A hire firm runs first-person flying sessions in sports halls and, on dry days, outdoors. It needs a very small four-rotor aircraft, flown by radio through video goggles. Beginners hit walls, nets and each other, and staff must turn a craft round between customers. The blades must be shielded, and bystanders must see where the danger zone ends. Staff should be able to replace damaged parts without soldering.

The firm keeps its 5.8 GHz analogue goggles, 2.4 GHz handsets and battery packs. It wants a mid-priced craft: cheap enough to own in dozens, good enough to last a season.

The maker is a small model-aircraft workshop that assembles by hand at the bench. Its stock includes no carbon-fibre sheet and no soft printing powder.

| Need | Target or limit |
|---|---|
| Yearly volume | 300 |
| Case pocket | 160 × 160 × 60 mm, ready to fly |
| Mass with battery | 90 g at most |
| Battery (given) | two cells, 7.4 V, 450 mAh, 60 × 17 × 14 mm, 28 g, XT30 connector |
| Rated electrical power | 90 W |
| Mixed flying per pack | 0.07 h (about 4 min) |
| Thrust in short bursts | at least 3 times the weight |
| Sideways push on the blade shield | 5 N without touching a blade |
| Fall onto a hard floor | 1 m, nothing broken |
| Camera view | 25 to 45° upward, with at least 5° of adjustment |
| Battery change | under 30 s, no tools |
| Air temperature | 0 to 40 °C |

**Design reasoning**

## What the brief comes down to

The pack holds 0.45 Ah × 7.4 V = 3.3 Wh. A fifth must stay in it to spare the cells, so over 0.07 h it allows an average of 0.8 × 3.3/0.07 = 38 W, under half the 90 W rating. The pack alone takes 28 g of the 90 g, so every other gram counts.

Three loads matter: full thrust on each arm, a 5 N push on the blade shield, and a 1 m fall. At 81 g the fall brings 0.081 × 9.81 × 1 = 0.8 J.

## Rotor size, shield and frame

| Choice | Option | Result |
|---|---|---|
| Propeller | 40 mm | At equal power, thrust falls to (40/56)^⅔ = 0.8, which leaves no margin over 3 times the weight |
| | 67 mm, the most the case allows | The free arm grows from 33 to 41 mm and is half as stiff |
| | **56 mm** | Chosen |
| Shield | Rim joined to the blades | A 1.2 g rim at 31 mm radius has about eleven times the inertia of bell and propeller, so thrust responds too slowly |
| | **Fixed ring round each propeller** | Chosen |
| Frame | Four arms bolted to a centre | A broken arm is cheap to change, but the joints add screws, a clamp plate and places to work loose |
| | **One flat plate** | Chosen; a broken arm costs a whole plate |

The motors stand 50.5 mm from the centre, 71.4 mm apart along each side. The 65 mm rings leave 6.4 mm between them. Over the rings the craft is 136 mm square when it lies nose-forward in its pocket.

## The plate and its arms

With carbon sheet out of reach, I use 2 mm glass-epoxy laminate. Each arm tapers from 6.3 mm at the root to 4.2 mm at the neck.

At 0.7 N peak thrust, the root bends under 0.7 × 33 = 23 N mm. Its section modulus is 6.3 × 2²/6 = 4.2 mm³, so the stress is 5.5 MPa against roughly 400 MPa for the laminate. Flight loads are easy.

Stiffness is less comfortable. In phenolic laminate, at 7 GPa, the arm would give about 2 N/mm and ring near 90 Hz. Glass-epoxy, at 20 GPa, makes that 2 × 20/7 = 5.7 N/mm. With about 6 g to carry, the arm should ring near 155 Hz. The flight controller's filters must cope with that.

## Thrust, motors and propellers

Each 1103 motor turns 8,000 rpm/V, which is 1.19 mN m per ampere.

- **Rated:** 3 A gives 3.57 mN m, taken as 3.5. Four motors draw 12 A × 7.4 V = 89 W.
- **Peak:** 4.6 A gives 5.5 mN m at 39,000 rpm, or 22 W in the shaft. With a third of that as useful rotor power, a 56 mm disc lifts about 70 g.
- **Hover:** about 21,000 rpm needs 5.5 × (21/39)² = 1.6 mN m, well inside the rating.

The four lift about 280 g. There is no gearing; of the motor's own two ball bearings, the lower one carries the thrust. The propeller presses onto the 1.5 mm shaft and should slip only near 21 N mm, almost four times the motor's peak. That counts on a press fit of 0.01 mm, finer than moulded bores hold, so the grip has to be measured on the bought propellers.

## A ring that stands still

The ring's bore is 60 mm, which leaves 2 mm to the blade tips. A spider under the motor pad holds it on four stays that pass beneath the blades. The side facing the craft's centre stays open for 150°, so the guard slides on over the arm's tip.

Ring and spider are separate because the ring is red, to mark the danger zone, and the spider clear. Tenons carry a knock from one to the other, so the cement does not have to. If one stay took the whole 5 N, its flat part would see 5 × 15.4 = 77 N mm and 39 MPa, below polycarbonate's yield of about 60 MPa.

## Electronics on rubber, screws on metal

A board 28 mm square, 31 mm over its corner ears, carries the flight controller and four motor controllers. It floats on four grommets to keep vibration from the gyro. Screws tightened through rubber would work loose, so each passes through an aluminium spacer that reaches from the plate to the pod's brass insert. The spacer sets the grommet's squeeze at 0.4 mm.

## Camera and pod

The pod holds the camera at 35° and both radio modules. Two side screws draw its cheeks against the camera. At 50 N each, friction holds about 2 × 50 × 0.2 × 2 mm = 40 N mm, while the 2 g camera needs far less than 1 N mm. The hood has 0.65 mm round the lens and stops the tilt after 4° each way.

## Battery below

The pack lies in a tray under the plate, against a stop at the nose. A strap pulled to 15 N presses it onto a silicone pad with 30 N. The XT30 plug sits in a loop beside the tray, and the pack's connector stands free behind the pack for the fingers. Pulling it is the only hard stop.

## How each piece is made

| Piece | Material | Process | What that asks of the shape |
|---|---|---|---|
| Frame | glass-epoxy laminate | routed and drilled | flat, inside corners of 2 mm radius or more |
| Pod | PA12 | sintered from powder | no supports, so hood, fingers and slanted bores come in one piece |
| Battery holder | PA12 | sintered lying flat | layers run along the rails |
| Tip ring, 4 | PC, red | injection moulded | 1° draft, notches open to the underside |
| Guard spider, 4 | PC, clear | injection moulded | 1° draft, no undercuts |
| Spacer, 4 | aluminium 6061-T6 | turned | round throughout |
| Control board | FR4 | etched and reflowed | corners open for the grommets |

All four guards are alike, so 300 craft need 1,200 of each moulding a year, before spares. Motors, propellers, camera, radio modules, aerials, battery parts, fuse, grommets and fasteners are bought.

## Wires

Three wires run along the top of each arm under tape, into the nearest board edge. Battery leads pass beside the plate, not through it. One eight-way plug serves the pod. The camera lead has a slack loop for the tilt.

## Building and mending it

1. Press the nuts into the plate.
2. Cement each ring to its spider, slide the guard on, lower the motor through the ring and drive three screws from below.
3. Glue the XT30 plug into the battery holder, solder the fuse to the plug, screw the holder on and stick in its pad.
4. Set the spacers and board, solder the leads and tape them.
5. Fill the pod at the bench. Slide it in from behind, nose up, because the antenna's head tucks under the rear rings. Plug in the harness, swing the pod down and drive four screws.
6. Push on the propellers, then strap in the pack.

With the propeller off and three screws out, a guard slides outward past the arm's tip and lifts over the motor, which stays on its leads. A new plate also needs no soldering. The radio modules are soldered to their harness, so spare pods are supplied complete and plug in. A new motor, control board or fuse still has to be soldered, and so does a new battery holder, because the XT30 plug is glued into it.

## Check against the brief

| Target | Verdict |
|---|---|
| 300 a year, mid-priced | not costed; the two guard moulds, bought parts and bench hours have to be priced before release |
| Lasts a season | not shown: the arms need the change under Next, and wear of motors, XT30 and propeller seats needs an endurance test |
| 160 × 160 × 60 mm | met: 136 × 136 × 52 mm |
| 90 g | not shown yet: the pieces add up to 81 g without wires, solder and the board's chips, which may weigh 9 g at most, so weigh the first craft, and again with the changes under Next |
| Given battery and XT30 | met: the tray is 17.8 mm wide inside for the 17 mm pack, and an XT30 plug takes its connector |
| Firm's goggles and handsets | the 5.8 and 2.4 GHz bands match; the firm must still tell us its handsets' protocol, which the receiver has to share |
| 90 W rated | met to within 1 W: 89 W in the motors at 3 A each, and about 2 W for video and radio; bursts draw about 136 W |
| 0.07 h | to be tested; holds only if flying averages 38 W or less |
| 3 times the weight | to be tested; estimate 3.5 at 81 g |
| 5 N push | to be tested; the gap should close at about 6 N |
| Blades shielded, danger zone visible | met from the side, by a red ring 2 mm clear of the tips; above and below, the blades are open to fingers and nets, so the buyer must be asked whether grilles are needed |
| 1 m fall | **missed** for a fall onto the arms |
| Camera 25 to 45°, 5° adjustment | met: 31 to 39° |
| Battery change | to be tested; strap and plug only |
| 0 to 40 °C | to be tested; see the board below |
| Repair without soldering | **missed** in part: propellers, guards, plate and the complete pod with camera and radio change without it; motors, control board, battery holder and fuse do not |

**The fall.** An arm has about 350 mm³ of laminate. Phenolic, at 100 MPa and 7 GPa, could store at most 100² × 350/(6 × 7,000) = 83 N mm, or 0.08 J. Glass-epoxy, at about 400 MPa and 20 GPa, stores at most 400² × 350/(6 × 20,000) = 467 N mm, or 0.47 J, which is still short of 0.8 J. Arms will break in hard use. I would not release this plate for hire.

**The board.** I expect it to shed about 3 W at rated current. It lies under the pod and outside the four propeller discs, so its temperature in flight must be measured, and running hard on a bench in still air could take it far past its chips' limits. The controller therefore cuts the throttle back to just above hover when its processor reaches 85 °C. The transistors may be hotter than the processor, so they must be measured as well. The motor controllers run on 3.3 V; if they drive the transistors' gates directly, the voltage drop there must be measured too.

**The fuse.** A crash that shorts a bare lead can start a fire. Bursts draw 4 × 4.6 = 18 A, so a 20 A fuse sits on the XT30 plug's positive pin, ahead of the whole lead to the board. If it blows the craft drops, but a short ends the flight anyway. The pack's own leads come before the fuse, and a short there can still burn. This hazard stays open: the firm has yet to be asked to sleeve those leads and inspect them at every change.

**The low pack.** A beginner may fly on through a warning and ruin the cells. Once the pack stays under 6.4 V for a second, or 3.2 V a cell, the controller also cuts the throttle back to just above hover, which leaves enough to land.

**Next.** The model that follows has none of these changes yet. All three hold up its release:

1. Give the plate thicker or wider arms, to be worked out and dropped from 1 m. It will weigh more: with the motor plugs, the board's chips, solder and all wires it may add 90 − 81 = 9 g at most, which would bring the thrust down to 280/90 = 3.1 times the weight.
2. Move the XT30 plug, with its fuse, out from under the rear left propeller, whose disc begins 71.4/2 − 28 = 7.7 mm from the centre line, so that a hand can pull it safely. Its place has to be worked out.
3. Put plugs for 4.6 A on the motor wires, for which room has to be found, and then supply spare boards with the battery holder wired on.

design.py (build123d, millimetres) builds the pieces and their assembly, and ends with product, the parts list, where each made piece names the folder of its shop programs. Its other words: bodies: what moves as one, the first standing still; joins: how the copies of a body hold; joints: a tree, each at 0 in the pose drawn; holds_by: the pair that keeps a setting, or hand, or load; stops: copies that meet at the end of a range; cables: drawn only; order: each copy with the way it comes from, and how far; show: about six seconds of the product at work; in_place: wound, tied or threaded where it sits; yearly: how many are made in a year; spec: the ratings, loads, sizes and flows of such a product; turn: leaves its place by turning; drives: what moves each axis; balances: it walks, flies, swims or balances. Part 1 of 2:

FILE: design.py
"""The arms lie along x and y, so the nose points between +x and -y. Pod, holder and battery are drawn with X forward
and Y left. Heights count from the top of the plate."""
from math import cos, hypot, radians, sin, sqrt, tan

from build123d import *


LOW = (Align.CENTER, Align.CENTER, Align.MIN)
HIGH = (Align.CENTER, Align.CENTER, Align.MAX)

# Frame
ARM = 50.5                      # centre to motor axis
PLATE = 2
STACK = 26                      # whoop board pattern, four M2
LUG_R = STACK / sqrt(2)         # the same screws, counted along and across the craft
HOLDER_SQUARE = 16              # 16 x 16 pattern, with M2 press nuts
NUT_HOLE, NUT_KNURL, NUT_FLANGE = 3.2, 3.24, (4.2, 0.5)
M2, M2_PITCH, M2_CLEAR = 2, 0.4, 2.2
M16, M16_PITCH, M16_CLEAR = 1.6, 0.35, 1.7
MOTOR_PCD = 9
MOTOR_SCREW = 6                 # through guard spider and plate, flush with the motor's ears
STACK_HOLE = 2.9                # takes a spacer's spigot
RELIEF_D = 4                    # room for the shaft's clip
WINDOW, WINDOW_R = 12, 3        # lightening window
ARM_CORNERS = [                 # one edge of an arm: along, across, radius
    (16.3, 13.1, 2.2),          # lug
    (6.9, 3.6, 4.7),            # scallop
    (ARM - 7.6, 2, 5.5),        # neck
    (ARM - 3.4, 6.9, 2.6),      # lobe round a motor screw
    (ARM + 0.3, 5.4, 3.5),      # waist
    (ARM + 7.8, 9.9, 1.4),      # prong
    (ARM + 5.5, 1.9, 2),        # notch
]
ARM_TIP = (ARM + 6.6, 0, 2)
PHASE_WIRE, PHASE_PITCH, PHASE_Z = 0.8, 0.85, 0.5   # three wires along each arm
WRAP, WRAP_T = (30, 35), 0.15                       # tape that holds them down

# Motor: 1103 outrunner, 9 teeth, 12 magnets, 8000 rpm/V. It is bought shimmed and balanced
EAR_D, EAR_H, BASE_D, EAR_ROOT_R = 3.4, 2, 6.4, 1.6
COLUMN_D, TUBE_D, TUBE_TOP, TUBE_BORE = 5.8, 5, 8, 3.3
BEARING_BORE, BEARING_D, BEARING_W = 1.5, 4, 2              # 681X ZZ
RACE_IN, RACE_OUT, SHIELD_T = 2.3, 3.2, 0.15
BALLS, BALL_D, BALL_PCD = 7, 0.8, 2.75
STATOR_D, STATOR_H, STATOR_Z, TEETH = 11, 3, 4.1, 9
YOKE_D, TOOTH_W, SHOE, SLOT = 6.2, 1.1, 0.45, 0.8
COIL_END = 0.7                                              # copper above and below the iron
MAGNETS, MAGNET_ARC, AIR_GAP = 12, 21, 0.2
BELL_D, BELL_Z, RIM_TOP, RIM_BORE = 14, 4, 8, 11.8
SKIRT_BORE, FLUX_BORE = 13.5, 12.3                          # the steel ring lies inside the bell's skirt
FLUX_TOP = STATOR_Z + STATOR_H
HUB_D, HUB_TOP = 7, 10
SPOKES, SPOKE_W = 3, 2
SPOKE_ROOT_R, SHAFT_NOSE_R = 0.3, 0.4
CONE_D, CONE_Z = 9.8, 7.8       # underside of the spokes
WASHER_D, WASHER_T = 2.3, 0.3
HUB_Z = TUBE_TOP + WASHER_T
SHAFT_D, SHAFT_TOP, SHAFT_END = 1.5, 14, -1.3
GROOVE_D, GROOVE_W, CLIP_D, CLIP_T = 1.2, 0.4, 3.2, 0.3     # DIN 6799 size 1.2
GROOVE_Z = -WASHER_T - GROOVE_W
BOND = 0.04                     # play of the bonded seats
LEAD_IN = 0.15

# Propeller: 2.2 inch, two blades, counted from the underside of its hub
PROP_D, PROP_HUB_D, PROP_H = 56, 5, SHAFT_TOP - HUB_TOP
PROP_PRESS, PROP_GRIP = 0.01, 2.8   # on and off with about 28 N; it slips at 21 N mm, four times the motor's peak
PROP_GUIDE, PROP_RELIEF = 1.6, 0.8  # the bore's mouth, and the chamfer under the hub that takes a fingernail
BLADE = [                       # radius, width, rise from trailing to leading edge, height of the middle, camber, thickness; 40 mm pitch
    (1.5, 2.8, 1, 2.3, 0.1, 1.3),
    (5, 4.2, 2.4, 2.2, 0.15, 1.05),
    (10, 5.6, 3.2, 2.1, 0.35, 0.85),
    (15, 7, 3, 2.2, 0.45, 0.7),
    (20, 7, 2.2, 2.6, 0.4, 0.6),
    (24, 6, 1.6, 2.8, 0.3, 0.5),
    (26.6, 4.4, 1.1, 2.95, 0.2, 0.45),
    (PROP_D / 2 - 0.1, 2.2, 0.5, 3, 0.05, 0.4),
]
BLADE_EDGE = 0.3

# Guard, counted like its motor: the ring stands still, 2 clear of the blade tips
RING_D, RING_W, RING_H = 65, 2.5, 2
RING_Z = SHAFT_TOP - RING_H
STAYS = (45, 105, -105, -45)    # the spider's arms, from outward; the first and last run under the prongs
SPIDER_D, SPIDER_T, SPIDER_HOLE, ROOT_R = 9, 2, 1.8, 0.8
STAY_ROOT_W, STAY_TIP_W, STAY_KNEE, STAY_DEPTH, STAY_R = 3.6, 2.2, 12.2, 2.8, 2
POST_W, POST_H = 4, 2
TENON, TENON_PLAY = (1.2, 2.6, 0.8), 0.1                    # across the ring, along it, high
DRAFT = 1

# Board stack: each screw clamps plate, spacer and the pod's insert, so that the grommet's squeeze is set by the spacer's sleeve
SPACER_D, SPACER_H = 4.4, 2
SLEEVE_D, SLEEVE_BORE, SPIGOT_H, SLEEVE_EDGE = 2.8, 2.1, 1, 0.1
GROMMET_D, GROMMET_NECK, GROMMET_LOW, GROMMET_HIGH = 4.6, 3.6, 2, 0.6   # flanges as fitted
GROMMET_SQUEEZE = (0.3, 0.1)                                            # of the lower and upper flange
BOARD, BOARD_T = 28, 1
BOARD_EAR, BOARD_EAR_FROM, BOARD_MOUTH, BOARD_R = 15.6, 9.5, 2.8, 0.5
BOARD_Z = SPACER_H + GROMMET_LOW
BOARD_TOP = BOARD_Z + BOARD_T
PAD_OUT = 12.7                                      # wire holes, from the board's centre
PHASE_PADS = (-4.6, -2.9, -1.2)                     # across each arm
BATTERY_PADS = [(12.1, 4.6), (12.1, 8.2)]           # plus, minus
HEADER_X, HEADER = 3.8, (2.9, 10, 6.3)              # JST SH, 8 ways at 1 mm, mated
USB, USB_X, USB_Y = (5, 7.5, 2.45), -14.8, -6.1     # USB Micro-B socket on top of the board; a plug of the full 10.6 x 8.5 clears the arm by 2
USB_MOUTH, USB_TONGUE, USB_ROOM = (3.5, 6.9, 1.85), (2.7, 5, 0.6), 0.4

# Pod: lofted through sections that fan about a line ahead of the nose, from the open underside to the hood's rim
PILOT_H = 0.4                   # the sleeves stand so far in the pod's pads
PAD_Z = BOARD_TOP + GROMMET_HIGH
POD_Z = PAD_Z + PILOT_H
POD_WALL = 1.1
POD_RELIEF, POD_PAD_D = 0.5, 5
TILT = 35
FAN_X = 30.3
HOOD_AT, HOOD_D, HOOD_BORE, HOOD_DEPTH, HOOD_LIP = 23.6, 15, 13.3, 5, 3
POD_ROWS = [                    # fan angle, nose and tail from the fan's line, five half widths from nose to tail
    (0, 9, 50.6, 4.2, 9.9, 11.3, 10.9, 8),
    (7, 9.1, 50.2, 4.1, 9.4, 11.6, 10.7, 6.4),
    (15, 9.4, 46.3, 3.9, 8.7, 11.3, 10.3, 6.3),
    (24, 10, 42.4, 3.6, 7.8, 10.4, 9.7, 6.1),
    (33, 10.9, 37.9, 3.3, 7, 9.4, 8.9, 5.7),
    (41, 12.3, 33.8, 3.2, 6.4, 8.4, 7.8, 4.8),
    (48.5, 14.4, 31.3, 3.3, 6.2, 7.6, 6.7, 3.9),
    (90 - TILT, HOOD_AT - HOOD_D / 2, HOOD_AT + HOOD_D / 2, *(HOOD_D / 2 * sin(radians(30 * k)) for k in range(1, 6))),
]
RIM_AHEAD = 10                  # from the camera's pivot to the hood's rim
PIVOT = (FAN_X - HOOD_AT * sin(radians(TILT)) - RIM_AHEAD * cos(radians(TILT)), 0,
         POD_Z + HOOD_AT * cos(radians(TILT)) - RIM_AHEAD * sin(radians(TILT)))
CHEEK_D, COUNTERBORE_D, COUNTERBORE_Y = 7, 4, 8
FOOT_T, FOOT_BLEND, RECESS_D, RECESS_DEPTH, RIM_R = 3, 1.5, 3.4, 0.4, 0.3
FOOT_PLAN = [(9, 7, 0), (4.6, 12, 5), (0.9, 23.2, 2.2), (-10.8, 7, 0)]      # X, Y, radius
NOSE_BOSS, TAIL_BOSS = (15.4, 11.4), (-15.4, 20)    # from this X outward, up to this height
INSERT_D, INSERT_L = 3, 2
STACK_SCREW, TAIL_SCREW, HOLE_SPARE = 12, 10, 0.5   # the tail's screw ends under the antenna's stem
VENTS, VENT_W = [(7.5, 11.5, 5), (2.1, 19, 5), (-6, 15, 10), (-13.5, 11, 5)], 2.2       # in the left flank: X, height, length

# Camera: 14 mm nano case, counted along the lens from the pivot
CAMERA_W, CAMERA_R, CAMERA_BACK, CAMERA_FRONT = 14, 4, -4.5, 1.8
BARREL_D, LENS_D, LENS_FROM, LENS_TO, GLASS_D, GLASS_H = 8, 12, 6, 8.6, 11.2, 1.3
CAMERA_SCREW, WAFER_D, WAFER_H = 4, 3.4, 0.7
TILT_RANGE = 4

# Radio
ANTENNA_AT, DROOP = (-25.5, 0, 7.8), 12
SWING_AT, SWING = (-27.5, 0, 9), 62                 # the head lies under the rear rings, so the pod lifts off nose first, about this line
ANTENNA_D, ANTENNA_L, STEM_D, STEM_ROOT_R = 11.5, 8.5, 2.4, 0.6
STEM_R, STEM_RISE, STEM_L = 8, 33, 8.5              # it sweeps up into the pod, over the tail screw
STEM_HOLE = 2.6                                     # passes a U.FL plug
AERIAL_AT, AERIAL_DROOP = (2.1, 10.7, 13.2), 10     # the receiver's aerial leaves the left flank, between the rings
WHIP_D, WHIP_L, FERRULE_L, AERIAL_BOSS = 1.2, 31, 4, (4.2, 3.2)             # a quarter wave at 2.4 GHz
VTX, VTX_X = (16, 12, 2.6), -2.6                    # width, height, thickness; both modules stand upright, 5 apart
RECEIVER, RECEIVER_X = (10, 10, 2.6), -10.2
MODULE_Z, MODULE_PCB, MODULE_RIM = 7.6, 0.8, 1
LEAD_Z = MODULE_Z - 0.9                             # leads pass between the modules and the board's parts
UFL, CAMERA_PLUG = (2.6, 2.6, 2), (5, 4.3, 2.9)     # U.FL and JST SH 3 ways, each mated
VTX_UFL, VTX_PLUG, RECEIVER_UFL = (0, 5.4), (-4.2, 9), (1.5, 2.8)           # across and up the module
CLIP_WALL, CLIP_LIP, CLIP_LIP_H, CLIP_PLAY, BARB = 1, 0.7, 2, 0.15, 0.45    # the pod's fingers, which hold them by their edges

# Battery and holder
BATTERY, BATTERY_R = (60, 17, 14), 2
HOLDER_L, HOLDER_PAD, HOLDER_WALL, HOLDER_TAIL = 30, 2, 1.3, -27
HOLDER_PLAY, LOOP_PLAY, LOOP_W = 0.8, 0.3, 4
CHEEK_H, STOP_H, STOP_T, RAIL_W, FLARE = 7, 9, 1.6, 3.4, 0.6
HOLDER_SCREW, HOLDER_HEAD, HEAD_SUNK, HOLDER_EAR_D = 4, 4.5, 0.4, 7
COLLAR_BORE = 4.8               # round the heads of the nose and tail screws, to keep the pack off them
CUSHION, SQUEEZE = (HOLDER_L, 10, 1.5), 0.1         # drawn free
STRAP_W, STRAP_T, STRAP_PLAY = 10, 0.8, 0.6         # pulled to 15 N it presses any pack on the pad with 30 N; the pack then slips back at about 40 N
BATTERY_TOP = -PLATE - HOLDER_PAD - CUSHION[2] + SQUEEZE
BATTERY_Z = BATTERY_TOP - BATTERY[2] / 2
STRAP_TOP = -PLATE - STRAP_T - STRAP_PLAY / 2
HOLDER_Y = (BATTERY[1] + HOLDER_PLAY) / 2 + HOLDER_WALL
XT30_W, XT30_H, XT30_BODY, XT30_SHROUD, XT30_WALL, XT30_PITCH, XT30_PIN = 5.2, 10.2, 5, 5.5, 0.6, 5, 2
FUSE = (10.1, 3.1, 3.1)         # on the plug's positive pin, in line with the red lead
XT30_AT = (HOLDER_TAIL + XT30_BODY, HOLDER_Y + (XT30_W + LOOP_PLAY) / 2,    # the pack's socket stands free behind the pack, for a full pinch
           -PLATE - HOLDER_WALL - (XT30_H + LOOP_PLAY) / 2)
TOP = BATTERY[2] / 2 + STRAP_T - BATTERY_Z          # the plate's top above the floor


def turned(u, v, angle):
    a = radians(angle)
    return u * cos(a) - v * sin(a), u * sin(a) + v * cos(a)


def rounded_outline(corners):
    """A face from corners (x, y, radius)."""
    with BuildSketch(mode=Mode.PRIVATE) as outline:
        Polygon(*[c[:2] for c in corners], align=None)
        for r in sorted({c[2] for c in corners} - {0}):
            fillet([v for v in outline.vertices() if any(c[2] == r and hypot(v.X - c[0], v.Y - c[1]) < 1e-4 for c in corners)], r)
    return outline.sketch


def both_sides(corners):
    return corners + [(x, -y, r) for x, y, r in reversed(corners)]


def half_section(*points):
    """The half section (radius, height) of a round piece."""
    with BuildSketch(Plane.XZ, mode=Mode.PRIVATE) as section:
        Polygon(*points, align=None)
    return section.sketch


def tube(bore, outside, z0, z1):
    return half_section((bore / 2, z0), (outside / 2, z0), (outside / 2, z1), (bore / 2, z1))


# ---------------------------------------------------------------- frame
QUARTERS = (0, 90, 180, 270)
EARS = [turned(MOTOR_PCD / 2, 0, a) for a in (0, 120, 240)]
STACK_HOLES = [turned(STACK / 2, -STACK / 2, a) for a in QUARTERS]      # nose, left, tail, right
HOLDER_HOLES = [turned(HOLDER_SQUARE / sqrt(2), 0, a) for a in QUARTERS]
MOTOR_AXES = [turned(ARM, 0, a) for a in QUARTERS]
MOTOR_HOLES = [turned(ARM + u, v, a) for a in QUARTERS for u, v in EARS]


def frame_outline():
    arm = [(u, -v, r) for u, v, r in ARM_CORNERS] + [ARM_TIP] + ARM_CORNERS[::-1]
    return rounded_outline([(*turned(u, v, a), r) for a in QUARTERS for u, v, r in arm])


def make_frame():
    with BuildPart() as frame:
        extrude(frame_outline(), amount=PLATE, dir=(0, 0, -1))
        with BuildSketch():
            RectangleRounded(WINDOW, WINDOW, WINDOW_R)
            with Locations(*STACK_HOLES):
                Circle(STACK_HOLE / 2)
            with Locations(*HOLDER_HOLES):
                Circle(NUT_HOLE / 2)
            with Locations(*MOTOR_AXES):
                Circle(RELIEF_D / 2)
            with Locations(*MOTOR_HOLES):
                Circle(M16_CLEAR / 2)
        extrude(amount=-PLATE, mode=Mode.SUBTRACT)
    return frame.part


def make_press_nut():
    # the knurl is drawn as a plain round
    flange, height = NUT_FLANGE
    with BuildPart() as nut:
        revolve(half_section((M2 / 2, -PLATE), (NUT_KNURL / 2 - 0.3, -PLATE), (NUT_KNURL / 2, 0.3 - PLATE), (NUT_KNURL / 2, 0),
                             (flange / 2, 0), (flange / 2, height), (M2 / 2, height)))
    return nut.part


def make_wire_wrap():
    (root, wide, _), (neck, narrow, _) = ARM_CORNERS[1:3]
    with BuildPart() as wrap:
        for t, mode in ((WRAP_T, Mode.ADD), (0, Mode.SUBTRACT)):
            for r in WRAP:
                half = wide + (narrow - wide) * (r - root) / (neck - root) + t
                side = [(half, -PLATE - t), (half, t / 2), (PHASE_PITCH + PHASE_WIRE / 2 + t / 2, PHASE_Z + PHASE_WIRE / 2 + t)]
                with BuildSketch(Plane.YZ.offset(r)):
                    Polygon(*side, *[(-y, z) for y, z in reversed(side)], align=None)
            loft(mode=mode)
    return wrap.part


# ---------------------------------------------------------------- motor
def base_outline():
    with BuildSketch(mode=Mode.PRIVATE) as foot:
        Circle(BASE_D / 2)
        with PolarLocations(MOTOR_PCD / 4, len(EARS)):
            SlotCenterToCenter(MOTOR_PCD / 2, EAR_D)
        fillet([v for v in foot.vertices() if abs(hypot(v.X, v.Y) - BASE_D / 2) < 1e-4 and sin(1.5 * radians(Vector(1, 0).get_signed_angle(Vector(v.X, v.Y)))) ** 2 < 0.9], EAR_ROOT_R)
    return foot.sketch


def make_motor_base():
    seat = BEARING_D / 2
    with BuildPart() as base:
        extrude(base_outline(), amount=EAR_H)
        revolve(half_section((0, EAR_H), (COLUMN_D / 2, EAR_H), (COLUMN_D / 2, STATOR_Z), (TUBE_D / 2, STATOR_Z),
                             (TUBE_D / 2, TUBE_TOP - LEAD_IN), (TUBE_D / 2 - LEAD_IN, TUBE_TOP), (0, TUBE_TOP)))
        revolve(half_section((0, 0), (seat + LEAD_IN, 0), (seat, LEAD_IN), (seat, BEARING_W), (TUBE_BORE / 2, BEARING_W),
                             (TUBE_BORE / 2, TUBE_TOP - BEARING_W), (seat, TUBE_TOP - BEARING_W), (seat, TUBE_TOP - LEAD_IN),
                             (seat + LEAD_IN, TUBE_TOP), (0, TUBE_TOP)), mode=Mode.SUBTRACT)
        with Locations(*EARS):
            Cylinder(M16 / 2, EAR_H, align=LOW, mode=Mode.SUBTRACT)
    return base.part


def make_bearing_outer():
    # the balls and both shields count as part of the outer ring
    with BuildPart() as ring:
        revolve(tube(RACE_OUT, BEARING_D, 0, BEARING_W))
        for z in (SHIELD_T, BEARING_W - 2 * SHIELD_T):
            revolve(tube(RACE_IN + 0.06, BEARING_D - 0.2, z, z + SHIELD_T))
        with Locations((0, 0, BEARING_W / 2)):
            with PolarLocations(BALL_PCD / 2, BALLS):
                Sphere(BALL_D / 2)
    return ring.part


def make_bearing_inner():
    with BuildPart() as ring:
        revolve(tube(BEARING_BORE, RACE_IN, 0, BEARING_W))
        with Locations((0, 0, BEARING_W / 2)):
            Torus(BALL_PCD / 2, BALL_D / 2 + 0.01, mode=Mode.SUBTRACT)
    return ring.part


def make_stator_core():
    with BuildPart() as core:
        with BuildSketch(Plane.XY.offset(STATOR_Z)):
            Circle(STATOR_D / 2)
            Circle(STATOR_D / 2 - SHOE, mode=Mode.SUBTRACT)
            with PolarLocations(STATOR_D / 2, TEETH, start_angle=180 / TEETH):
                Rectangle(4 * SHOE, SLOT, mode=Mode.SUBTRACT)
            with PolarLocations((STATOR_D - SHOE) / 4, TEETH):
                Rectangle((STATOR_D - SHOE) / 2, TOOTH_W)
            Circle(YOKE_D / 2)
            Circle((TUBE_D + BOND) / 2, mode=Mode.SUBTRACT)
        extrude(amount=STATOR_H)
    return core.part


def make_winding():
    """Nine coils, and the ring of their cross connections beneath the yoke."""
    inner, outer, half = YOKE_D / 2 + 0.05, STATOR_D / 2 - SHOE - 0.25, tan(radians(180 / TEETH - 1))
    middle = STATOR_Z + STATOR_H / 2
    with BuildPart() as coil:
        for r in (inner, outer):
            with BuildSketch(Plane.YZ.offset(r)):
                with Locations((0, middle)):
                    RectangleRounded(2 * r * half, STATOR_H + 2 * COIL_END, COIL_END)
        loft()
        with Locations((0, 0, middle)):
            Box(STATOR_D, TOOTH_W, STATOR_H, mode=Mode.SUBTRACT)
    with BuildPart() as winding:
        with PolarLocations(0, TEETH):
            add(coil.part)
        revolve(tube(2 * inner + 0.3, 2 * inner + 1.3, STATOR_Z - COIL_END - 0.3, STATOR_Z - COIL_END + 0.2))
    return winding.part


def bell_window():
    """The three openings between the spokes."""
    with BuildSketch(mode=Mode.PRIVATE) as windows:
        Circle(RIM_BORE / 2)
        Circle(HUB_D / 2, mode=Mode.SUBTRACT)
        with PolarLocations(BELL_D / 4, SPOKES):
            Rectangle(BELL_D / 2, SPOKE_W, mode=Mode.SUBTRACT)
        fillet(windows.vertices(), SPOKE_ROOT_R)
    return windows.sketch


def make_bell():
    bore = SHAFT_D / 2
    with BuildPart() as bell:
        revolve(half_section((bore, HUB_Z), (CONE_D / 2, HUB_Z), (RIM_BORE / 2, CONE_Z), (RIM_BORE / 2, FLUX_TOP),
                             (SKIRT_BORE / 2, FLUX_TOP), (SKIRT_BORE / 2, BELL_Z), (BELL_D / 2, BELL_Z),
                             (BELL_D / 2, RIM_TOP), (HUB_D / 2, HUB_TOP - LEAD_IN), (HUB_D / 2 - LEAD_IN, HUB_TOP), (bore, HUB_TOP)))
        extrude(bell_window(), amount=HUB_TOP, dir=(0, 0, 1), mode=Mode.SUBTRACT)
        with BuildSketch(Plane.XY.offset(RIM_TOP)):     # the rim is flat between the spokes
            Circle(BELL_D)
            Circle((RIM_BORE + HUB_D) / 4, mode=Mode.SUBTRACT)
            with PolarLocations(BELL_D / 2, SPOKES):
                Rectangle(BELL_D + 1, SPOKE_W, mode=Mode.SUBTRACT)
        extrude(amount=HUB_TOP, mode=Mode.SUBTRACT)
    return bell.part


def make_flux_ring():
    with BuildPart() as ring:
        revolve(tube(FLUX_BORE, SKIRT_BORE - BOND, BELL_Z, FLUX_TOP))
        chamfer(ring.faces().sort_by(Axis.Z)[-1].outer_wire().edges(), LEAD_IN)
    return ring.part


def make_magnet():
    with BuildPart() as magnet:
        revolve(tube(STATOR_D + 2 * AIR_GAP, FLUX_BORE - BOND, STATOR_Z, FLUX_TOP), revolution_arc=MAGNET_ARC)
    return magnet.part


def make_shaft():
    with BuildPart() as shaft:
        with Locations((0, 0, SHAFT_END)):
            Cylinder(SHAFT_D / 2, SHAFT_TOP - SHAFT_END, align=LOW)
        chamfer(shaft.edges().filter_by(GeomType.CIRCLE).sort_by(Axis.Z)[0], LEAD_IN)
        fillet(shaft.edges().filter_by(GeomType.CIRCLE).sort_by(Axis.Z)[-1], SHAFT_NOSE_R)
        revolve(tube(GROOVE_D, 2 * SHAFT_D, GROOVE_Z, GROOVE_Z + GROOVE_W), mode=Mode.SUBTRACT)
    return shaft.part


def make_washer():
    with BuildPart() as washer:
        revolve(tube(SHAFT_D + 0.05, WASHER_D, 0, WASHER_T))
    return washer.part


def make_clip():
    with BuildPart() as clip:
        with BuildSketch():
            Circle(CLIP_D / 2)
            Circle(GROOVE_D / 2, mode=Mode.SUBTRACT)
            Polygon((0, -0.5), (0.6, -0.5), (CLIP_D / 2, -0.9), (CLIP_D / 2, 0.9), (0.6, 0.5), (0, 0.5), align=None, mode=Mode.SUBTRACT)
        extrude(amount=CLIP_T)
    return clip.part


# ---------------------------------------------------------------- propeller
def blade_section(r, width, rise, middle, camber, thickness):
    with BuildLine(Plane.YZ.offset(r), mode=Mode.PRIVATE) as section:
        back, front = [Spline((-width / 2, middle + (side * BLADE_EDGE - rise) / 2), (0, middle + camber + side * thickness / 2),
                              (width / 2, middle + (side * BLADE_EDGE + rise) / 2)) for side in (1, -1)]
        Line(back @ 0, front @ 0)
        Line(back @ 1, front @ 1)
    return Face(Wire(section.edges()))


def make_propeller_ccw():
    with BuildPart() as blade:
        loft([blade_section(*row) for row in BLADE])
    with BuildPart() as propeller:
        hub, bore, grip = PROP_HUB_D / 2, (SHAFT_D - PROP_PRESS) / 2, PROP_H - PROP_GRIP
        revolve(half_section((PROP_GUIDE / 2 + 0.3, 0), (hub - PROP_RELIEF, 0), (hub, PROP_RELIEF), (hub, PROP_H), (bore, PROP_H),
                             (bore, grip), (PROP_GUIDE / 2, grip - 0.3), (PROP_GUIDE / 2, 0.3)))
        with PolarLocations(0, 2):
            add(blade.part)
    return propeller.part


def make_propeller_cw():
    with BuildPart() as propeller:
        add(mirror(make_propeller_ccw(), Plane.XZ, mode=Mode.PRIVATE))
    return propeller.part


# ---------------------------------------------------------------- guard
SPIDER_Z = -PLATE - SPIDER_T
STAY_SLOPE = (RING_Z - POST_H + PLATE) / (RING_D / 2 - RING_W - STAY_KNEE)
STAY_HEEL = STAY_KNEE + (STAY_DEPTH - SPIDER_T) / STAY_SLOPE
TENON_PLACES = [Rot(0, 0, a) * Pos(RING_D / 2 - RING_W + TENON[0] / 2 + TENON_PLAY, 0, RING_Z) for a in STAYS]


def spider_underside(reach):
    """Reach, height and rounding of a stay's lower edge, out to this reach."""
    return [(0, SPIDER_Z, 0), (STAY_HEEL, SPIDER_Z, STAY_R + SPIDER_T), (reach, SPIDER_Z + (reach - STAY_HEEL) * STAY_SLOPE, 0)]


def make_guard_spider():
    """A hub under the motor's pad and four stays, which pass under the blades and end in posts for the ring."""
    inside, outside, lean = RING_D / 2 - RING_W, RING_D / 2, POST_H * tan(radians(DRAFT))
    edge = [(0, STAY_ROOT_W / 2), (inside - RING_W, STAY_TIP_W / 2), (inside + 0.4, POST_W / 2), (outside + 1, POST_W / 2)]
    side = [*spider_underside(outside), (outside - 2 * lean, RING_Z, 0), (inside + lean, RING_Z, 0), (inside, RING_Z - POST_H, 1), (STAY_KNEE, -PLATE, STAY_R), (0, -PLATE, 0)]
    with BuildPart() as profile:
        extrude(Plane.XZ * rounded_outline(side), amount=POST_W, both=True)
    with BuildPart() as profiles:
        with Locations((0, 0, SPIDER_Z)):
            Cylinder(SPIDER_D, SPIDER_T, align=LOW)
        with Locations(*[Rot(0, 0, a) for a in STAYS]):
            add(profile.part)
    with BuildPart() as tenon:
        Box(*TENON, align=LOW)
        chamfer(tenon.edges().group_by(Axis.Z)[-1].sort_by(Axis.X)[1:], 0.3)
    with BuildPart() as spider:
        with BuildSketch(Plane.XY.offset(SPIDER_Z)) as plan:
            Circle(SPIDER_D / 2)
            with Locations(*EARS):
                Circle(EAR_D / 2 + 0.1)
            with Locations(*[Rot(0, 0, a) for a in STAYS]):
                Polygon(*[(u, -v) for u, v in edge], *edge[::-1], align=None)
            fillet([v for v in plan.vertices() if hypot(v.X, v.Y) < SPIDER_D], ROOT_R)
        extrude(amount=SHAFT_TOP - SPIDER_Z, taper=DRAFT)
        add(profiles.part, mode=Mode.INTERSECT)
        with Locations(*TENON_PLACES):
            add(tenon.part)
        Hole(RELIEF_D / 2)
        with Locations(*EARS):
            Hole(SPIDER_HOLE / 2)
    return spider.part


def make_tip_ring():
    """The guard round the blade tips. Four notches in its inner lower edge take the spider's tenons, so that a knock bears on them and not on the cement."""
    inside, outside, lean = RING_D / 2 - RING_W, RING_D / 2, RING_H * tan(radians(DRAFT))
    with BuildPart() as ring:
        revolve(half_section((inside, RING_Z), (outside, RING_Z), (outside - lean, RING_Z + RING_H), (inside + lean, RING_Z + RING_H)))
        with Locations(*TENON_PLACES):
            with Locations(((TENON[0] + TENON_PLAY) / 2, 0)):
                Box(RING_W, TENON[1] + TENON_PLAY, TENON[2] + TENON_PLAY, align=(Align.MAX, Align.CENTER, Align.MIN), mode=Mode.SUBTRACT)
    return ring.part


# ---------------------------------------------------------------- board stack
def make_spacer():
    """Its spigot stands in the plate, and its sleeve runs through the grommet up to the pod's insert."""
    with BuildPart() as spacer:
        revolve(tube(SLEEVE_BORE, SPACER_D, 0, SPACER_H))
        chamfer(spacer.edges().filter_by(GeomType.CIRCLE).group_by(SortBy.RADIUS)[-1], LEAD_IN)
        revolve(tube(SLEEVE_BORE, SLEEVE_D, -SPIGOT_H, POD_Z))
        for end in (0, -1):
            chamfer(spacer.faces().sort_by(Axis.Z)[end].outer_wire().edges(), SLEEVE_EDGE)
    return spacer.part


def make_grommet():
    """Drawn free."""
    with BuildPart() as grommet:
        revolve(tube(SLEEVE_D, GROMMET_D, -GROMMET_SQUEEZE[0], PAD_Z - SPACER_H + GROMMET_SQUEEZE[1]))
        fillet(grommet.edges().filter_by(GeomType.CIRCLE).group_by(SortBy.RADIUS)[-1], 0.3)
        revolve(tube(GROMMET_NECK, 2 * GROMMET_D, GROMMET_LOW, GROMMET_LOW + BOARD_T), mode=Mode.SUBTRACT)
    return grommet.part


def make_insert():
    with BuildPart() as insert:
        revolve(tube(M2, INSERT_D, -INSERT_L, 0))
    return insert.part


def board_outline():
    """A square with four ears, whose open corners take the grommets."""
    edge, ear, step = BOARD / 2, BOARD_EAR, BOARD_EAR_FROM
    side = [(ear, -ear, 0), (ear, -step, BOARD_R), (edge, -step, BOARD_R), (edge, step, BOARD_R), (ear, step, BOARD_R)]
    with BuildSketch(mode=Mode.PRIVATE) as outline:
        add(rounded_outline([(*turned(u, v, a), r) for a in QUARTERS for u, v, r in side]))
        with PolarLocations(LUG_R, 4, start_angle=45):
            Circle(GROMMET_NECK / 2, mode=Mode.SUBTRACT)
            Rectangle(GROMMET_D, BOARD_MOUTH, align=(Align.MIN, Align.CENTER), mode=Mode.SUBTRACT)
    return outline.sketch


def make_control_board():
    with BuildPart() as board:
        extrude(board_outline(), amount=BOARD_T, dir=(0, 0, 1))
    return board.part


def make_harness_plug():
    with BuildPart() as plug:
        Box(HEADER[0], HEADER[1], HEADER[2] - 2, align=LOW)
        Box(HEADER[0] - 0.4, HEADER[1] - 1, HEADER[2], align=LOW)
    return plug.part


def make_usb_socket():
    """Its mouth is at x = 0 and faces -x; two clipped corners key it."""
    with BuildPart() as socket:
        for (length, width, height), mode in ((USB, Mode.ADD), (USB_MOUTH, Mode.SUBTRACT)):
            with BuildSketch(Plane.YZ) as section:
                with Locations((0, USB[2] / 2)):
                    Rectangle(width, height)
                chamfer(section.vertices().group_by(Axis.Y)[0], height * 0.4)
            extrude(amount=length, mode=mode)
        with Locations((USB_MOUTH[0], 0, USB[2] / 2)):
            Box(*USB_TONGUE, align=(Align.MAX, Align.CENTER, Align.MIN))
    return socket.part


# ---------------------------------------------------------------- pod
def faired(rows, steps=3):
    """Further rows on smooth curves through the given ones, so that the loft doesn't bulge between them."""
    near = [(rows[max(k - 1, 0)], rows[min(k + 1, len(rows) - 1)]) for k in range(len(rows))]
    slopes = [[(v - u) / (b[0] - a[0]) for u, v in zip(a, b)] for a, b in near]
    return [[(1 - t) ** 2 * ((1 + 2 * t) * u + t * (b[0] - a[0]) * p) + t * t * ((3 - 2 * t) * v + (t - 1) * (b[0] - a[0]) * q)
             for u, v, p, q in zip(a, b, slopes[k], slopes[k + 1])]
            for k, (a, b) in enumerate(zip(rows, rows[1:])) for t in (i / steps for i in range(steps))] + [rows[-1]]


def pod_section(angle, nose, tail, *widths, wall=0):
    """An egg-shaped section in the plane that stands at this angle to the underside."""
    a = radians(angle)
    nose, tail = nose + wall * 1.2, tail - wall * 1.1
    widths = [w * (1 - wall / max(widths)) for w in widths]
    across = [0, *widths, 0, *[-w for w in reversed(widths)], 0]
    along = [nose + (tail - nose) * (1 - cos(radians(30 * k))) / 2 for k in range(13)]
    points = [Vector(FAN_X - r * cos(a), y, POD_Z + r * sin(a)) for r, y in zip(along, across)]
    ways = [(points[k % 12 + 1] - points[k - 1 if k else 11]) * 0.525 for k in range(13)]
    quarters = [Edge.make_spline(points[k:k + 4], [ways[k], ways[k + 3]], parameters=[0, 1, 2, 3], scale=False) for k in (0, 3, 6, 9)]
    return Face(Wire(quarters))


CAMERA_PLANE = Plane(PIVOT, x_dir=(0, 1, 0), z_dir=(cos(radians(TILT)), 0, sin(radians(TILT))))
ANTENNA_PLANE = Plane(ANTENNA_AT, x_dir=(0, 1, 0), z_dir=(cos(radians(DROOP)), 0, sin(radians(DROOP))))
STEM_AT = (ANTENNA_AT[0] + STEM_R * (sin(radians(STEM_RISE)) - sin(radians(DROOP))), 0,
           ANTENNA_AT[2] + STEM_R * (cos(radians(DROOP)) - cos(radians(STEM_RISE))))
STEM_PLANE = Plane(STEM_AT, x_dir=(0, 1, 0), z_dir=(cos(radians(STEM_RISE)), 0, sin(radians(STEM_RISE))))
AERIAL_PLANE = Plane(AERIAL_AT, x_dir=(1, 0, 0), z_dir=(0, cos(radians(AERIAL_DROOP)), -sin(radians(AERIAL_DROOP))))
FLANKS = [Plane((PIVOT[0], 0, PIVOT[2]), x_dir=(1, 0, 0), z_dir=(0, side, 0)) for side in (1, -1)]
VTX_PLANE, RECEIVER_PLANE = [Plane.YZ.offset(x).shift_origin((x, 0, MODULE_Z)) for x in (VTX_X, RECEIVER_X)]
HEADING = -45                   # of the nose, from the arm along +x


def module_clips(width, height, reach):
    """Two fingers that hang from the roof. Each has a groove at its root and its tip for the module's edge, and a barb that springs in under it."""
    edge, tip, groove = width / 2 + CLIP_PLAY, POD_Z + POD_RELIEF - MODULE_Z, MODULE_PCB + 2 * CLIP_PLAY
    lip, catch = width / 2 - CLIP_LIP, width / 2 - BARB
    with BuildPart(mode=Mode.PRIVATE) as clips:
        with BuildSketch(Plane.XY.offset(MODULE_PCB / 2)):
            Polygon((edge, tip), (edge + CLIP_WALL, tip), (edge + CLIP_WALL, reach), (lip, reach), (lip, height - CLIP_LIP_H), (edge, height - CLIP_LIP_H - 1),
                    (edge, CLIP_LIP_H), (lip, CLIP_LIP_H - 0.5), (lip, 0), align=None)
        extrude(amount=groove / 2 + CLIP_WALL, both=True)
        with BuildSketch(Plane.XY.offset(MODULE_PCB / 2)):
            Polygon((0, tip), (edge, tip), (catch, -0.2), (catch, 0), (edge, 0), (edge, height + CLIP_PLAY), (0, height + CLIP_PLAY), align=None)
        extrude(amount=groove / 2, both=True, mode=Mode.SUBTRACT)
        mirror(about=Plane.YZ)
    return clips.part


def make_pod():
    reach = 30
    with BuildPart() as room:
        loft([pod_section(*row, wall=POD_WALL) for row in faired(POD_ROWS)])
        with BuildSketch(Plane.XZ):     # solid nose and tail, for their screws and the antenna's stem
            with Locations(NOSE_BOSS):
                Rectangle(reach, reach, align=(Align.MIN, Align.MAX))
            with Locations(TAIL_BOSS):
                Rectangle(reach, reach, align=(Align.MAX, Align.MAX))
        extrude(amount=reach, both=True, mode=Mode.SUBTRACT)
        with Locations(*[flank.offset(CAMERA_W / 2) for flank in FLANKS]):      # cheeks that grip the camera
            Cylinder(CHEEK_D / 2, reach, align=LOW, mode=Mode.SUBTRACT)
        with Locations(AERIAL_PLANE.offset(-AERIAL_BOSS[1])):
            Cylinder(AERIAL_BOSS[0] / 2, reach, align=LOW, mode=Mode.SUBTRACT)
        for plane, (width, height, _) in ((VTX_PLANE, VTX), (RECEIVER_PLANE, RECEIVER)):
            with Locations(plane):
                add(module_clips(width, height, reach), mode=Mode.SUBTRACT)
        split(bisect_by=CAMERA_PLANE.offset(RIM_AHEAD - HOOD_LIP), keep=Keep.BOTTOM)
    with BuildPart() as shell:
        loft([pod_section(*row) for row in faired(POD_ROWS)])
        fillet(shell.faces().filter_by(GeomType.PLANE).sort_by(Axis.Z)[-1].edges(), RIM_R)
    with BuildPart() as wings:          # two flat wings, blended into the flanks
        add(shell.part)
        with Locations((0, 0, POD_Z)):
            Box(2 * reach, 2 * reach, FOOT_T, align=LOW)
        fillet([e for e in wings.edges().filter_by(GeomType.BSPLINE) if all(abs((e @ t).Z - POD_Z - FOOT_T) < 1e-3 for t in (0, 0.5, 1))], FOOT_BLEND)
        extrude(Plane.XY.offset(POD_Z) * rounded_outline(both_sides(FOOT_PLAN)), amount=FOOT_T + 2 * FOOT_BLEND, dir=(0, 0, 1), mode=Mode.INTERSECT)
    with BuildPart() as pod:
        add(shell.part)
        add(wings.part)
        add(room.part, mode=Mode.SUBTRACT)
        with Locations(CAMERA_PLANE.offset(RIM_AHEAD - HOOD_DEPTH)):
            Cylinder(HOOD_BORE / 2, reach, align=LOW, mode=Mode.SUBTRACT)
        with Locations(*FLANKS):
            Cylinder(M2_CLEAR / 2, reach, align=LOW, mode=Mode.SUBTRACT)
        with Locations(*[flank.offset(COUNTERBORE_Y) for flank in FLANKS]):
            Cylinder(COUNTERBORE_D / 2, reach, align=LOW, mode=Mode.SUBTRACT)
        with BuildSketch(Plane.XZ):                     # air comes in under the rim and leaves past both faces of the transmitter
            for x, z, length in VENTS:
                with Locations((x, z)):
                    SlotOverall(length, VENT_W, rotation=90)
        extrude(amount=-reach, mode=Mode.SUBTRACT)
        Box(2 * reach, 2 * reach, POD_Z + POD_RELIEF, align=LOW, mode=Mode.SUBTRACT)     # it stands on four pads, clear of the board's parts
        with Locations((0, 0, PAD_Z)):
            with PolarLocations(LUG_R, 4):
                Cylinder(POD_PAD_D / 2, PILOT_H + FOOT_T, align=LOW)
        with Locations(Rot(0, 0, -HEADING) * Pos(USB_X + USB[0] + USB_ROOM, USB_Y, BOARD_TOP)):
            Box(2 * USB[0], USB[1] + 2 * USB_ROOM, USB[2] + USB_ROOM, align=(Align.MAX, Align.CENTER, Align.MIN), mode=Mode.SUBTRACT)
        for plane, start, length in ((STEM_PLANE, 0, STEM_L + 1.5), (AERIAL_PLANE, -FERRULE_L, 2 * FERRULE_L)):
            with Locations(plane.offset(start)):
                Cylinder(STEM_HOLE / 2, length, align=LOW, mode=Mode.SUBTRACT)
        for a, length in zip(QUARTERS, (STACK_SCREW, STACK_SCREW, TAIL_SCREW, STACK_SCREW)):
            with Locations(Rot(0, 0, a) * Pos(LUG_R, 0)):
                Cylinder(M2_CLEAR / 2, length - PLATE + HOLE_SPARE, align=LOW, mode=Mode.SUBTRACT)
                Cylinder(INSERT_D / 2, POD_Z + INSERT_L, align=LOW, mode=Mode.SUBTRACT)
        with Locations((0, 0, PAD_Z)):
            with PolarLocations(LUG_R, 4):
                Cone(INSERT_D / 2 + 0.3, INSERT_D / 2, 0.3, align=LOW, mode=Mode.SUBTRACT)
        with Locations(*[(0, side * LUG_R, POD_Z + FOOT_T - RECESS_DEPTH) for side in (1, -1)]):
            Cylinder(RECESS_D / 2, FOOT_T, align=LOW, mode=Mode.SUBTRACT)
    return pod.part


def make_camera():
    """The lens looks along +z, and the pivot screws lie along x."""
    with BuildPart() as camera:
        with BuildSketch(Plane.XY.offset(CAMERA_BACK)):
            RectangleRounded(CAMERA_W, CAMERA_W, CAMERA_R)
        extrude(amount=CAMERA_FRONT - CAMERA_BACK)
        chamfer(camera.faces().sort_by(Axis.Z)[-1].edges(), 0.6)
        revolve(half_section((0, CAMERA_FRONT), (BARREL_D / 2, CAMERA_FRONT), (BARREL_D / 2, LENS_FROM - 1.5),
                             (LENS_D / 2, LENS_FROM), (LENS_D / 2, LENS_TO), (0, LENS_TO)))
        with Locations(*[Plane((side * CAMERA_W / 2, 0, 0), z_dir=(side, 0, 0)) for side in (1, -1)]):
            Cylinder(M2 / 2, CAMERA_SCREW, align=HIGH, mode=Mode.SUBTRACT)
    return camera.part


def make_lens():
    with BuildPart() as lens:
        with BuildSketch(Plane.XZ):
            with BuildLine():
                Polyline((0, LENS_TO + GLASS_H), (0, LENS_TO), (GLASS_D / 2, LENS_TO))
                TangentArc((0, LENS_TO + GLASS_H), (GLASS_D / 2, LENS_TO), tangent=(1, 0))
            make_face()
        revolve()
    return lens.part


def make_antenna():
    with BuildPart() as antenna:
        with BuildSketch(ANTENNA_PLANE):
            Circle(ANTENNA_D / 2)
        extrude(amount=-ANTENNA_L)
        fillet(antenna.edges().filter_by(GeomType.CIRCLE), 0.3)
        with BuildLine() as stem:
            TangentArc(ANTENNA_AT, STEM_AT, tangent=ANTENNA_PLANE.z_dir)
            Line(STEM_AT, STEM_PLANE.offset(STEM_L).origin)
        with BuildSketch(ANTENNA_PLANE):
            Circle(STEM_D / 2)
        sweep(path=stem.wire())
        fillet(antenna.edges().filter_by(GeomType.CIRCLE).filter_by(lambda e: (e.arc_center - ANTENNA_PLANE.origin).length < 1e-4 and e.radius < STEM_D), STEM_ROOT_R)
    return antenna.part


def make_receiver_aerial():
    """A stiff sleeved whip on a ferrule."""
    with BuildPart() as aerial:
        revolve(half_section((0, -FERRULE_L), (STEM_D / 2, -FERRULE_L), (STEM_D / 2, 0), (WHIP_D / 2, 1), (WHIP_D / 2, WHIP_L), (0, WHIP_L)))
    return aerial.part


def radio_module(width, height, thickness, sockets):
    """A board that stands on y = 0, with its shield can toward +z and its sockets, each with the plug in it, toward -z."""
    with BuildPart() as module:
        with Locations((0, height / 2)):
            Box(width, height, MODULE_PCB, align=LOW)
            Box(width - 2 * MODULE_RIM, height - 2 * MODULE_RIM, thickness, align=LOW)
        for place, size in sockets:
            with Locations(place):
                Box(*size, align=HIGH)
    return module.part


def make_video_transmitter():
    return radio_module(*VTX, [(VTX_UFL, UFL), (VTX_PLUG, CAMERA_PLUG)])


def make_receiver():
    return radio_module(*RECEIVER, [(RECEIVER_UFL, UFL)])


# ---------------------------------------------------------------- battery
def make_battery_holder():
    """An open tray: the pack goes in from below between flared cheeks, against a stop at the nose, and the strap runs over its deck."""
    inside, front, loop = HOLDER_Y - HOLDER_WALL, BATTERY[0] / 2, XT30_AT[1:]
    screws = GridLocations(HOLDER_SQUARE, HOLDER_SQUARE, 2, 2).locations
    cheek = [(HOLDER_Y, 0), (HOLDER_Y, CHEEK_H), (inside + FLARE, CHEEK_H), (inside, CHEEK_H - 2 * FLARE), (inside, HOLDER_PAD)]
    stop = [(0, 0), (0, STOP_H - 2 * FLARE), (FLARE, STOP_H), (STOP_T, STOP_H), (STOP_T, 0)]
    with BuildPart() as holder:
        with BuildSketch(Plane.YZ.offset(HOLDER_TAIL)):
            Polygon(*[(y, -PLATE - down) for y, down in cheek + [(-y, down) for y, down in reversed(cheek)]], align=None)
        extrude(amount=front - HOLDER_TAIL, dir=(1, 0, 0))
        with BuildSketch(Plane.XZ):
            Polygon(*[(front + x, -PLATE - down) for x, down in stop], align=None)
        extrude(amount=HOLDER_Y, both=True)
        fillet(holder.edges().filter_by(Axis.Z).group_by(Axis.X)[-1], FLARE)
        with BuildSketch(Plane.XY.offset(-PLATE)):                  # the deck is open toward both ends
            for way, end in ((1, front - 1), (-1, -HOLDER_TAIL + RAIL_W)):
                with Locations((way * (HOLDER_L / 2 + end) / 2, 0)):
                    RectangleRounded(end - HOLDER_L / 2, 2 * (HOLDER_Y - RAIL_W), 2)
        extrude(amount=-HOLDER_PAD, mode=Mode.SUBTRACT)
        with BuildSketch(Plane.XY.offset(-PLATE)):
            with Locations(*screws):
                Circle(HOLDER_EAR_D / 2)
            with PolarLocations((LUG_R + HOLDER_L / 2) / 2, 2):
                SlotCenterToCenter(LUG_R - HOLDER_L / 2, COLLAR_BORE + 2 * HOLDER_WALL)
            with PolarLocations(LUG_R, 2):
                Circle(COLLAR_BORE / 2, mode=Mode.SUBTRACT)
        extrude(amount=-HOLDER_PAD)
        with BuildSketch(Plane.YZ):                                 # way for the strap
            Rectangle(4 * HOLDER_Y, 2 * TOP)
            add(strap_bed(), mode=Mode.SUBTRACT)
        extrude(amount=(STRAP_W + STRAP_PLAY) / 2, both=True, mode=Mode.SUBTRACT)
        with BuildSketch(Plane.YZ.offset(HOLDER_TAIL)):             # loop for the XT30 plug
            with Locations(loop):
                RectangleRounded(XT30_W + LOOP_PLAY + 2 * HOLDER_WALL, XT30_H + LOOP_PLAY + 2 * HOLDER_WALL, 1.6)
                RectangleRounded(XT30_W + LOOP_PLAY, XT30_H + LOOP_PLAY, 1, mode=Mode.SUBTRACT)
        extrude(amount=LOOP_W)
        with Locations(*[Location((*tuple(s.position)[:2], -PLATE - HOLDER_PAD), (180, 0, 0)) for s in screws]):
            CounterSinkHole(M2_CLEAR / 2, HOLDER_HEAD / 2 + HEAD_SUNK, depth=HOLDER_PAD, counter_sink_angle=90)
        with Locations((0, 0, -PLATE - HOLDER_PAD)):                # the cheeks break off for the screws
            Box(HOLDER_SQUARE + HOLDER_EAR_D, 2 * HOLDER_Y, CHEEK_H, align=HIGH, mode=Mode.SUBTRACT)
    return holder.part


def strap_bed(out=0):
    """The outline round the holder's deck and the pack, grown by this much."""
    side, bottom = BATTERY[1] / 2 + out, BATTERY_TOP - BATTERY[2] - out
    return rounded_outline([(-side, bottom, BATTERY_R + out), (side, bottom, BATTERY_R + out), (side, STRAP_TOP + out, 0.6 + out), (-side, STRAP_TOP + out, 0.6 + out)])


def make_battery_strap():
    """Its end lies on itself up the left side."""
    with BuildPart() as strap:
        with BuildSketch(Plane.YZ):
            add(strap_bed(STRAP_T))
            with Locations((BATTERY[1] / 2 + STRAP_T, BATTERY_Z + 1)):
                RectangleRounded(2 * STRAP_T, BATTERY[2] - 2, STRAP_T / 2)
            add(strap_bed(), mode=Mode.SUBTRACT)
        extrude(amount=STRAP_W / 2, both=True)
    return strap.part


def make_battery_pad():
    with BuildPart() as pad:
        with BuildSketch():
            Rectangle(*CUSHION[:2])
        extrude(amount=-CUSHION[2])
    return pad.part


def make_battery():
    with BuildPart() as battery:
        Box(*BATTERY)
        fillet(battery.edges(), BATTERY_R)
    return battery.part

def make_xt30_plug():
    """XT30U-M: the leads leave at x = 0, and the shroud opens toward -x."""
    with BuildPart() as plug:
        with BuildSketch(Plane.YZ):
            RectangleRounded(XT30_W, XT30_H, 1)
        extrude(amount=-XT30_BODY - XT30_SHROUD)
        with BuildSketch(Plane.YZ.offset(-XT30_BODY)):
            add(xt30_nose())
        extrude(amount=-XT30_SHROUD, mode=Mode.SUBTRACT)
    return plug.part


def xt30_nose():
    """Two clipped corners key it, and two pins carry the current."""
    with BuildSketch(mode=Mode.PRIVATE) as nose:
        Rectangle(XT30_W - 2 * XT30_WALL, XT30_H - 2 * XT30_WALL)
        chamfer(nose.vertices().group_by(Axis.Y)[0], 1)
        with GridLocations(1, XT30_PITCH, 1, 2):
            Circle(XT30_PIN / 2, mode=Mode.SUBTRACT)
    return nose.sketch


def make_xt30_socket():
    """XT30U-F, drawn mated with the plug."""
    with BuildPart() as socket:
        with BuildSketch(Plane.YZ.offset(-XT30_BODY - XT30_SHROUD)):
            RectangleRounded(XT30_W, XT30_H, 1)
        extrude(amount=-XT30_BODY)
        with BuildSketch(Plane.YZ.offset(-XT30_BODY - XT30_SHROUD)):
            add(xt30_nose())
        extrude(amount=XT30_SHROUD - 0.2)
    return socket.part


def make_fuse():
    """It stands on the plug's face at x = 0, and the lead leaves at its far end."""
    with BuildPart() as fuse:
        Box(*FUSE, align=(Align.MIN, Align.CENTER, Align.CENTER))
    return fuse.part


# ---------------------------------------------------------------- screws
def screw(d, length, head, top, recess):
    """head: its half section from the shank to the axis; a cross recess is sunk from its top."""
    with BuildPart() as body:
        revolve(half_section((0, -length), (d / 2 - 0.2, -length), (d / 2, -length + 0.2), *head))
        with Locations((0, 0, top)):
            Box(recess, recess / 4, recess / 3.5, align=HIGH, mode=Mode.SUBTRACT)
            Box(recess / 4, recess, recess / 3.5, align=HIGH, mode=Mode.SUBTRACT)
    return body.part


def pan_screw(d, length):
    """ISO 7045."""
    return screw(d, length, [(d / 2, 0), (d, 0), (d, 0.35 * d), (0.85 * d, 0.65 * d), (0.6 * d, 0.8 * d), (0, 0.8 * d)], 0.8 * d, d)


def make_stack_screw():
    return pan_screw(M2, STACK_SCREW)


def make_tail_screw():
    return pan_screw(M2, TAIL_SCREW)


def make_motor_screw():
    return pan_screw(M16, MOTOR_SCREW)


def make_holder_screw():
    return screw(M2, HOLDER_SCREW, [(M2 / 2, (M2 - HOLDER_HEAD) / 2), (HOLDER_HEAD / 2, 0), (0, 0)], 0, 2)


def make_camera_screw():
    return screw(M2, CAMERA_SCREW, [(M2 / 2, 0), (WAFER_D / 2, 0), (WAFER_D / 2, WAFER_H - 0.2), (WAFER_D / 2 - 0.3, WAFER_H), (0, WAFER_H)], WAFER_H, 1.8)


# ---------------------------------------------------------------- places
DECK = Location((0, 0, TOP))
CRAFT = DECK * Rot(0, 0, HEADING)
MOTORS = [DECK * Rot(0, 0, a) * Pos(ARM, 0, 0) for a in QUARTERS]       # front left, rear left, rear right, front right
PROPS = [DECK * Pos(x, y, HUB_TOP) for x, y in MOTOR_AXES]
UPWARD = Rot(180, 0, 0)
BEARING_SEATS = [m * Pos(0, 0, z) for m in MOTORS for z in (0, TUBE_TOP - BEARING_W)]
CAMERA = CRAFT * CAMERA_PLANE.location
STACK_PLACES = [DECK * Pos(x, y, 0) for x, y in STACK_HOLES]

if __name__ == "__main__":
    base, outer, inner, core, winding = make_motor_base(), make_bearing_outer(), make_bearing_inner(), make_stator_core(), make_winding()
    bell, flux_ring, magnet, shaft, washer, clip = make_bell(), make_flux_ring(), make_magnet(), make_shaft(), make_washer(), make_clip()
    clockwise, anticlockwise, ring, spider = make_propeller_cw(), make_propeller_ccw(), make_tip_ring(), make_guard_spider()
    spacer, grommet, insert, nut, wrap = make_spacer(), make_grommet(), make_insert(), make_press_nut(), make_wire_wrap()
    motor_screw, stack_screw, holder_screw, camera_screw = make_motor_screw(), make_stack_screw(), make_holder_screw(), make_camera_screw()
    assembly = Compound(children=[
        DECK * make_frame(),  # Frame-1
        *[DECK * Pos(x, y, 0) * nut for x, y in HOLDER_HOLES],  # Press nut
        *[DECK * Rot(0, 0, a) * wrap for a in QUARTERS],  # Wire wrap
        *[m * base for m in MOTORS],  # Motor base
        *[s * outer for s in BEARING_SEATS],  # Bearing outer ring
        *[s * inner for s in BEARING_SEATS],  # Bearing inner ring
        *[m * core for m in MOTORS],  # Stator core
        *[m * winding for m in MOTORS],  # Stator winding
        *[m * bell for m in MOTORS],  # Bell
        *[m * flux_ring for m in MOTORS],  # Flux ring
        *[m * Rot(0, 0, 360 / MAGNETS * k) * magnet for m in MOTORS for k in range(MAGNETS)],  # Rotor magnet
        *[m * shaft for m in MOTORS],  # Motor shaft
        *[m * Pos(0, 0, z) * washer for m in MOTORS for z in (-WASHER_T, TUBE_TOP)],  # Shaft washer
        *[m * Pos(0, 0, -WASHER_T - CLIP_T) * clip for m in MOTORS],  # Shaft clip
        *[DECK * Pos(x, y, SPIDER_Z) * UPWARD * motor_screw for x, y in MOTOR_HOLES],  # Motor screw
        *[p * clockwise for p in PROPS[0::2]],  # Propeller CW
        *[p * anticlockwise for p in PROPS[1::2]],  # Propeller CCW
        *[m * ring for m in MOTORS],  # Tip ring
        *[m * spider for m in MOTORS],  # Guard spider
        *[p * spacer for p in STACK_PLACES],  # Spacer
        *[p * Pos(0, 0, SPACER_H) * grommet for p in STACK_PLACES],  # Grommet
        DECK * Pos(0, 0, BOARD_Z) * make_control_board(),  # Control board-1
        CRAFT * Pos(HEADER_X, 0, BOARD_TOP) * make_harness_plug(),  # Harness plug-1
        DECK * Pos(USB_X, USB_Y, BOARD_TOP) * make_usb_socket(),  # USB socket-1
        CRAFT * make_pod(),  # Pod-1
        *[p * Pos(0, 0, POD_Z) * UPWARD * insert for p in STACK_PLACES],  # Pod insert
        *[STACK_PLACES[k] * Pos(0, 0, -PLATE) * UPWARD * stack_screw for k in (0, 1, 3)],  # Stack screw
        STACK_PLACES[2] * Pos(0, 0, -PLATE) * UPWARD * make_tail_screw(),  # Tail screw-1
        CAMERA * make_camera(),  # Camera-1
        CAMERA * make_lens(),  # Camera lens-1
        *[CRAFT * flank.offset(COUNTERBORE_Y).location * camera_screw for flank in FLANKS],  # Camera screw
        CRAFT * make_antenna(),  # Antenna-1
        CRAFT * VTX_PLANE.location * make_video_transmitter(),  # Video transmitter-1
        CRAFT * RECEIVER_PLANE.location * make_receiver(),  # Receiver-1
        CRAFT * AERIAL_PLANE.location * make_receiver_aerial(),  # Receiver aerial-1
        CRAFT * make_battery_holder(),  # Battery holder-1
        *[DECK * Pos(x, y, HEAD_SUNK - PLATE - HOLDER_PAD) * UPWARD * holder_screw for x, y in HOLDER_HOLES],  # Holder screw
        CRAFT * Pos(0, 0, -PLATE - HOLDER_PAD) * make_battery_pad(),  # Battery pad-1
        CRAFT * Pos(0, 0, BATTERY_Z) * make_battery(),  # Battery-1
        CRAFT * make_battery_strap(),  # Battery strap-1
        CRAFT * Pos(*XT30_AT) * make_xt30_plug(),  # XT30 plug-1
        CRAFT * Pos(*XT30_AT) * Pos(0, 0, XT30_PITCH / 2) * make_fuse(),  # Fuse-1
        CRAFT * Pos(*XT30_AT) * make_xt30_socket(),  # XT30 socket-1
    ])


def male(d, pitch, start, length):
    return [{"male": True, "d": d, "pitch": pitch, "from": [0, 0, -start], "to": [0, 0, -length]}]


def female(d, pitch, start, end):
    return {"male": False, "d": d, "pitch": pitch, "from": list(start), "to": list(end)}


MOTOR = "brushless outrunner motor 1103, 8000 rpm/V, 7.4 V 3 A, 1.5 mm shaft"
NANO_CAMERA = "nano FPV camera 14 mm, 5 V 0.5 W"
PIECES = {
    "Frame": {"folder": "frame", "material": "FR4", "finish": "#303032 plastic"},
    # pod and holder are sintered from nylon powder, stiff enough for the inserts, the camera's cheeks and the fingers
    "Pod": {"folder": "pod", "material": "PA12", "finish": "white plastic"},
    "Battery holder": {"folder": "battery_holder", "material": "PA12", "finish": "#a0a0a2 plastic"},
    # the guards are polycarbonate, which springs back from a knock; solvent cement joins ring and spider
    "Tip ring": {"folder": "tip_ring", "material": "PC", "finish": "#ee4334 plastic"},
    "Guard spider": {"folder": "guard_spider", "material": "PC", "finish": "clear"},
    "Spacer": {"folder": "spacer", "material": "aluminium 6061-T6", "finish": "dark grey anodised"},
    "Control board": {"folder": "control_board", "material": "FR4", "finish": "black plastic"},
    # the next eleven are the parts of one bought motor of 3.7 g
    "Motor base": {"bought": MOTOR, "material": "aluminium 7075-T6", "finish": "black anodised", "grams": 0.44,
                   "threads": [female(M16, M16_PITCH, (x, y, 0), (x, y, EAR_H)) for x, y in EARS]},
    "Bearing outer ring": {"bought": MOTOR, "material": "bearing steel 100Cr6", "finish": "steel", "grams": 0.09},
    "Bearing inner ring": {"bought": MOTOR, "material": "bearing steel 100Cr6", "finish": "steel", "grams": 0.03},
    "Stator core": {"bought": MOTOR, "material": "electrical steel M270-35A", "finish": "steel", "grams": 0.9},
    "Stator winding": {"bought": MOTOR, "material": "copper", "finish": "#5a2c1c paint", "grams": 0.6},
    "Bell": {"bought": MOTOR, "material": "aluminium 7075-T6", "finish": "black anodised", "grams": 0.44},
    "Flux ring": {"bought": MOTOR, "material": "free-cutting steel 11SMnPb30", "finish": "blackened steel", "grams": 0.57},
    "Rotor magnet": {"bought": MOTOR, "finish": "nickel", "grams": 0.021},
    "Motor shaft": {"bought": MOTOR, "material": "stainless steel 420", "finish": "blackened steel", "grams": 0.2},
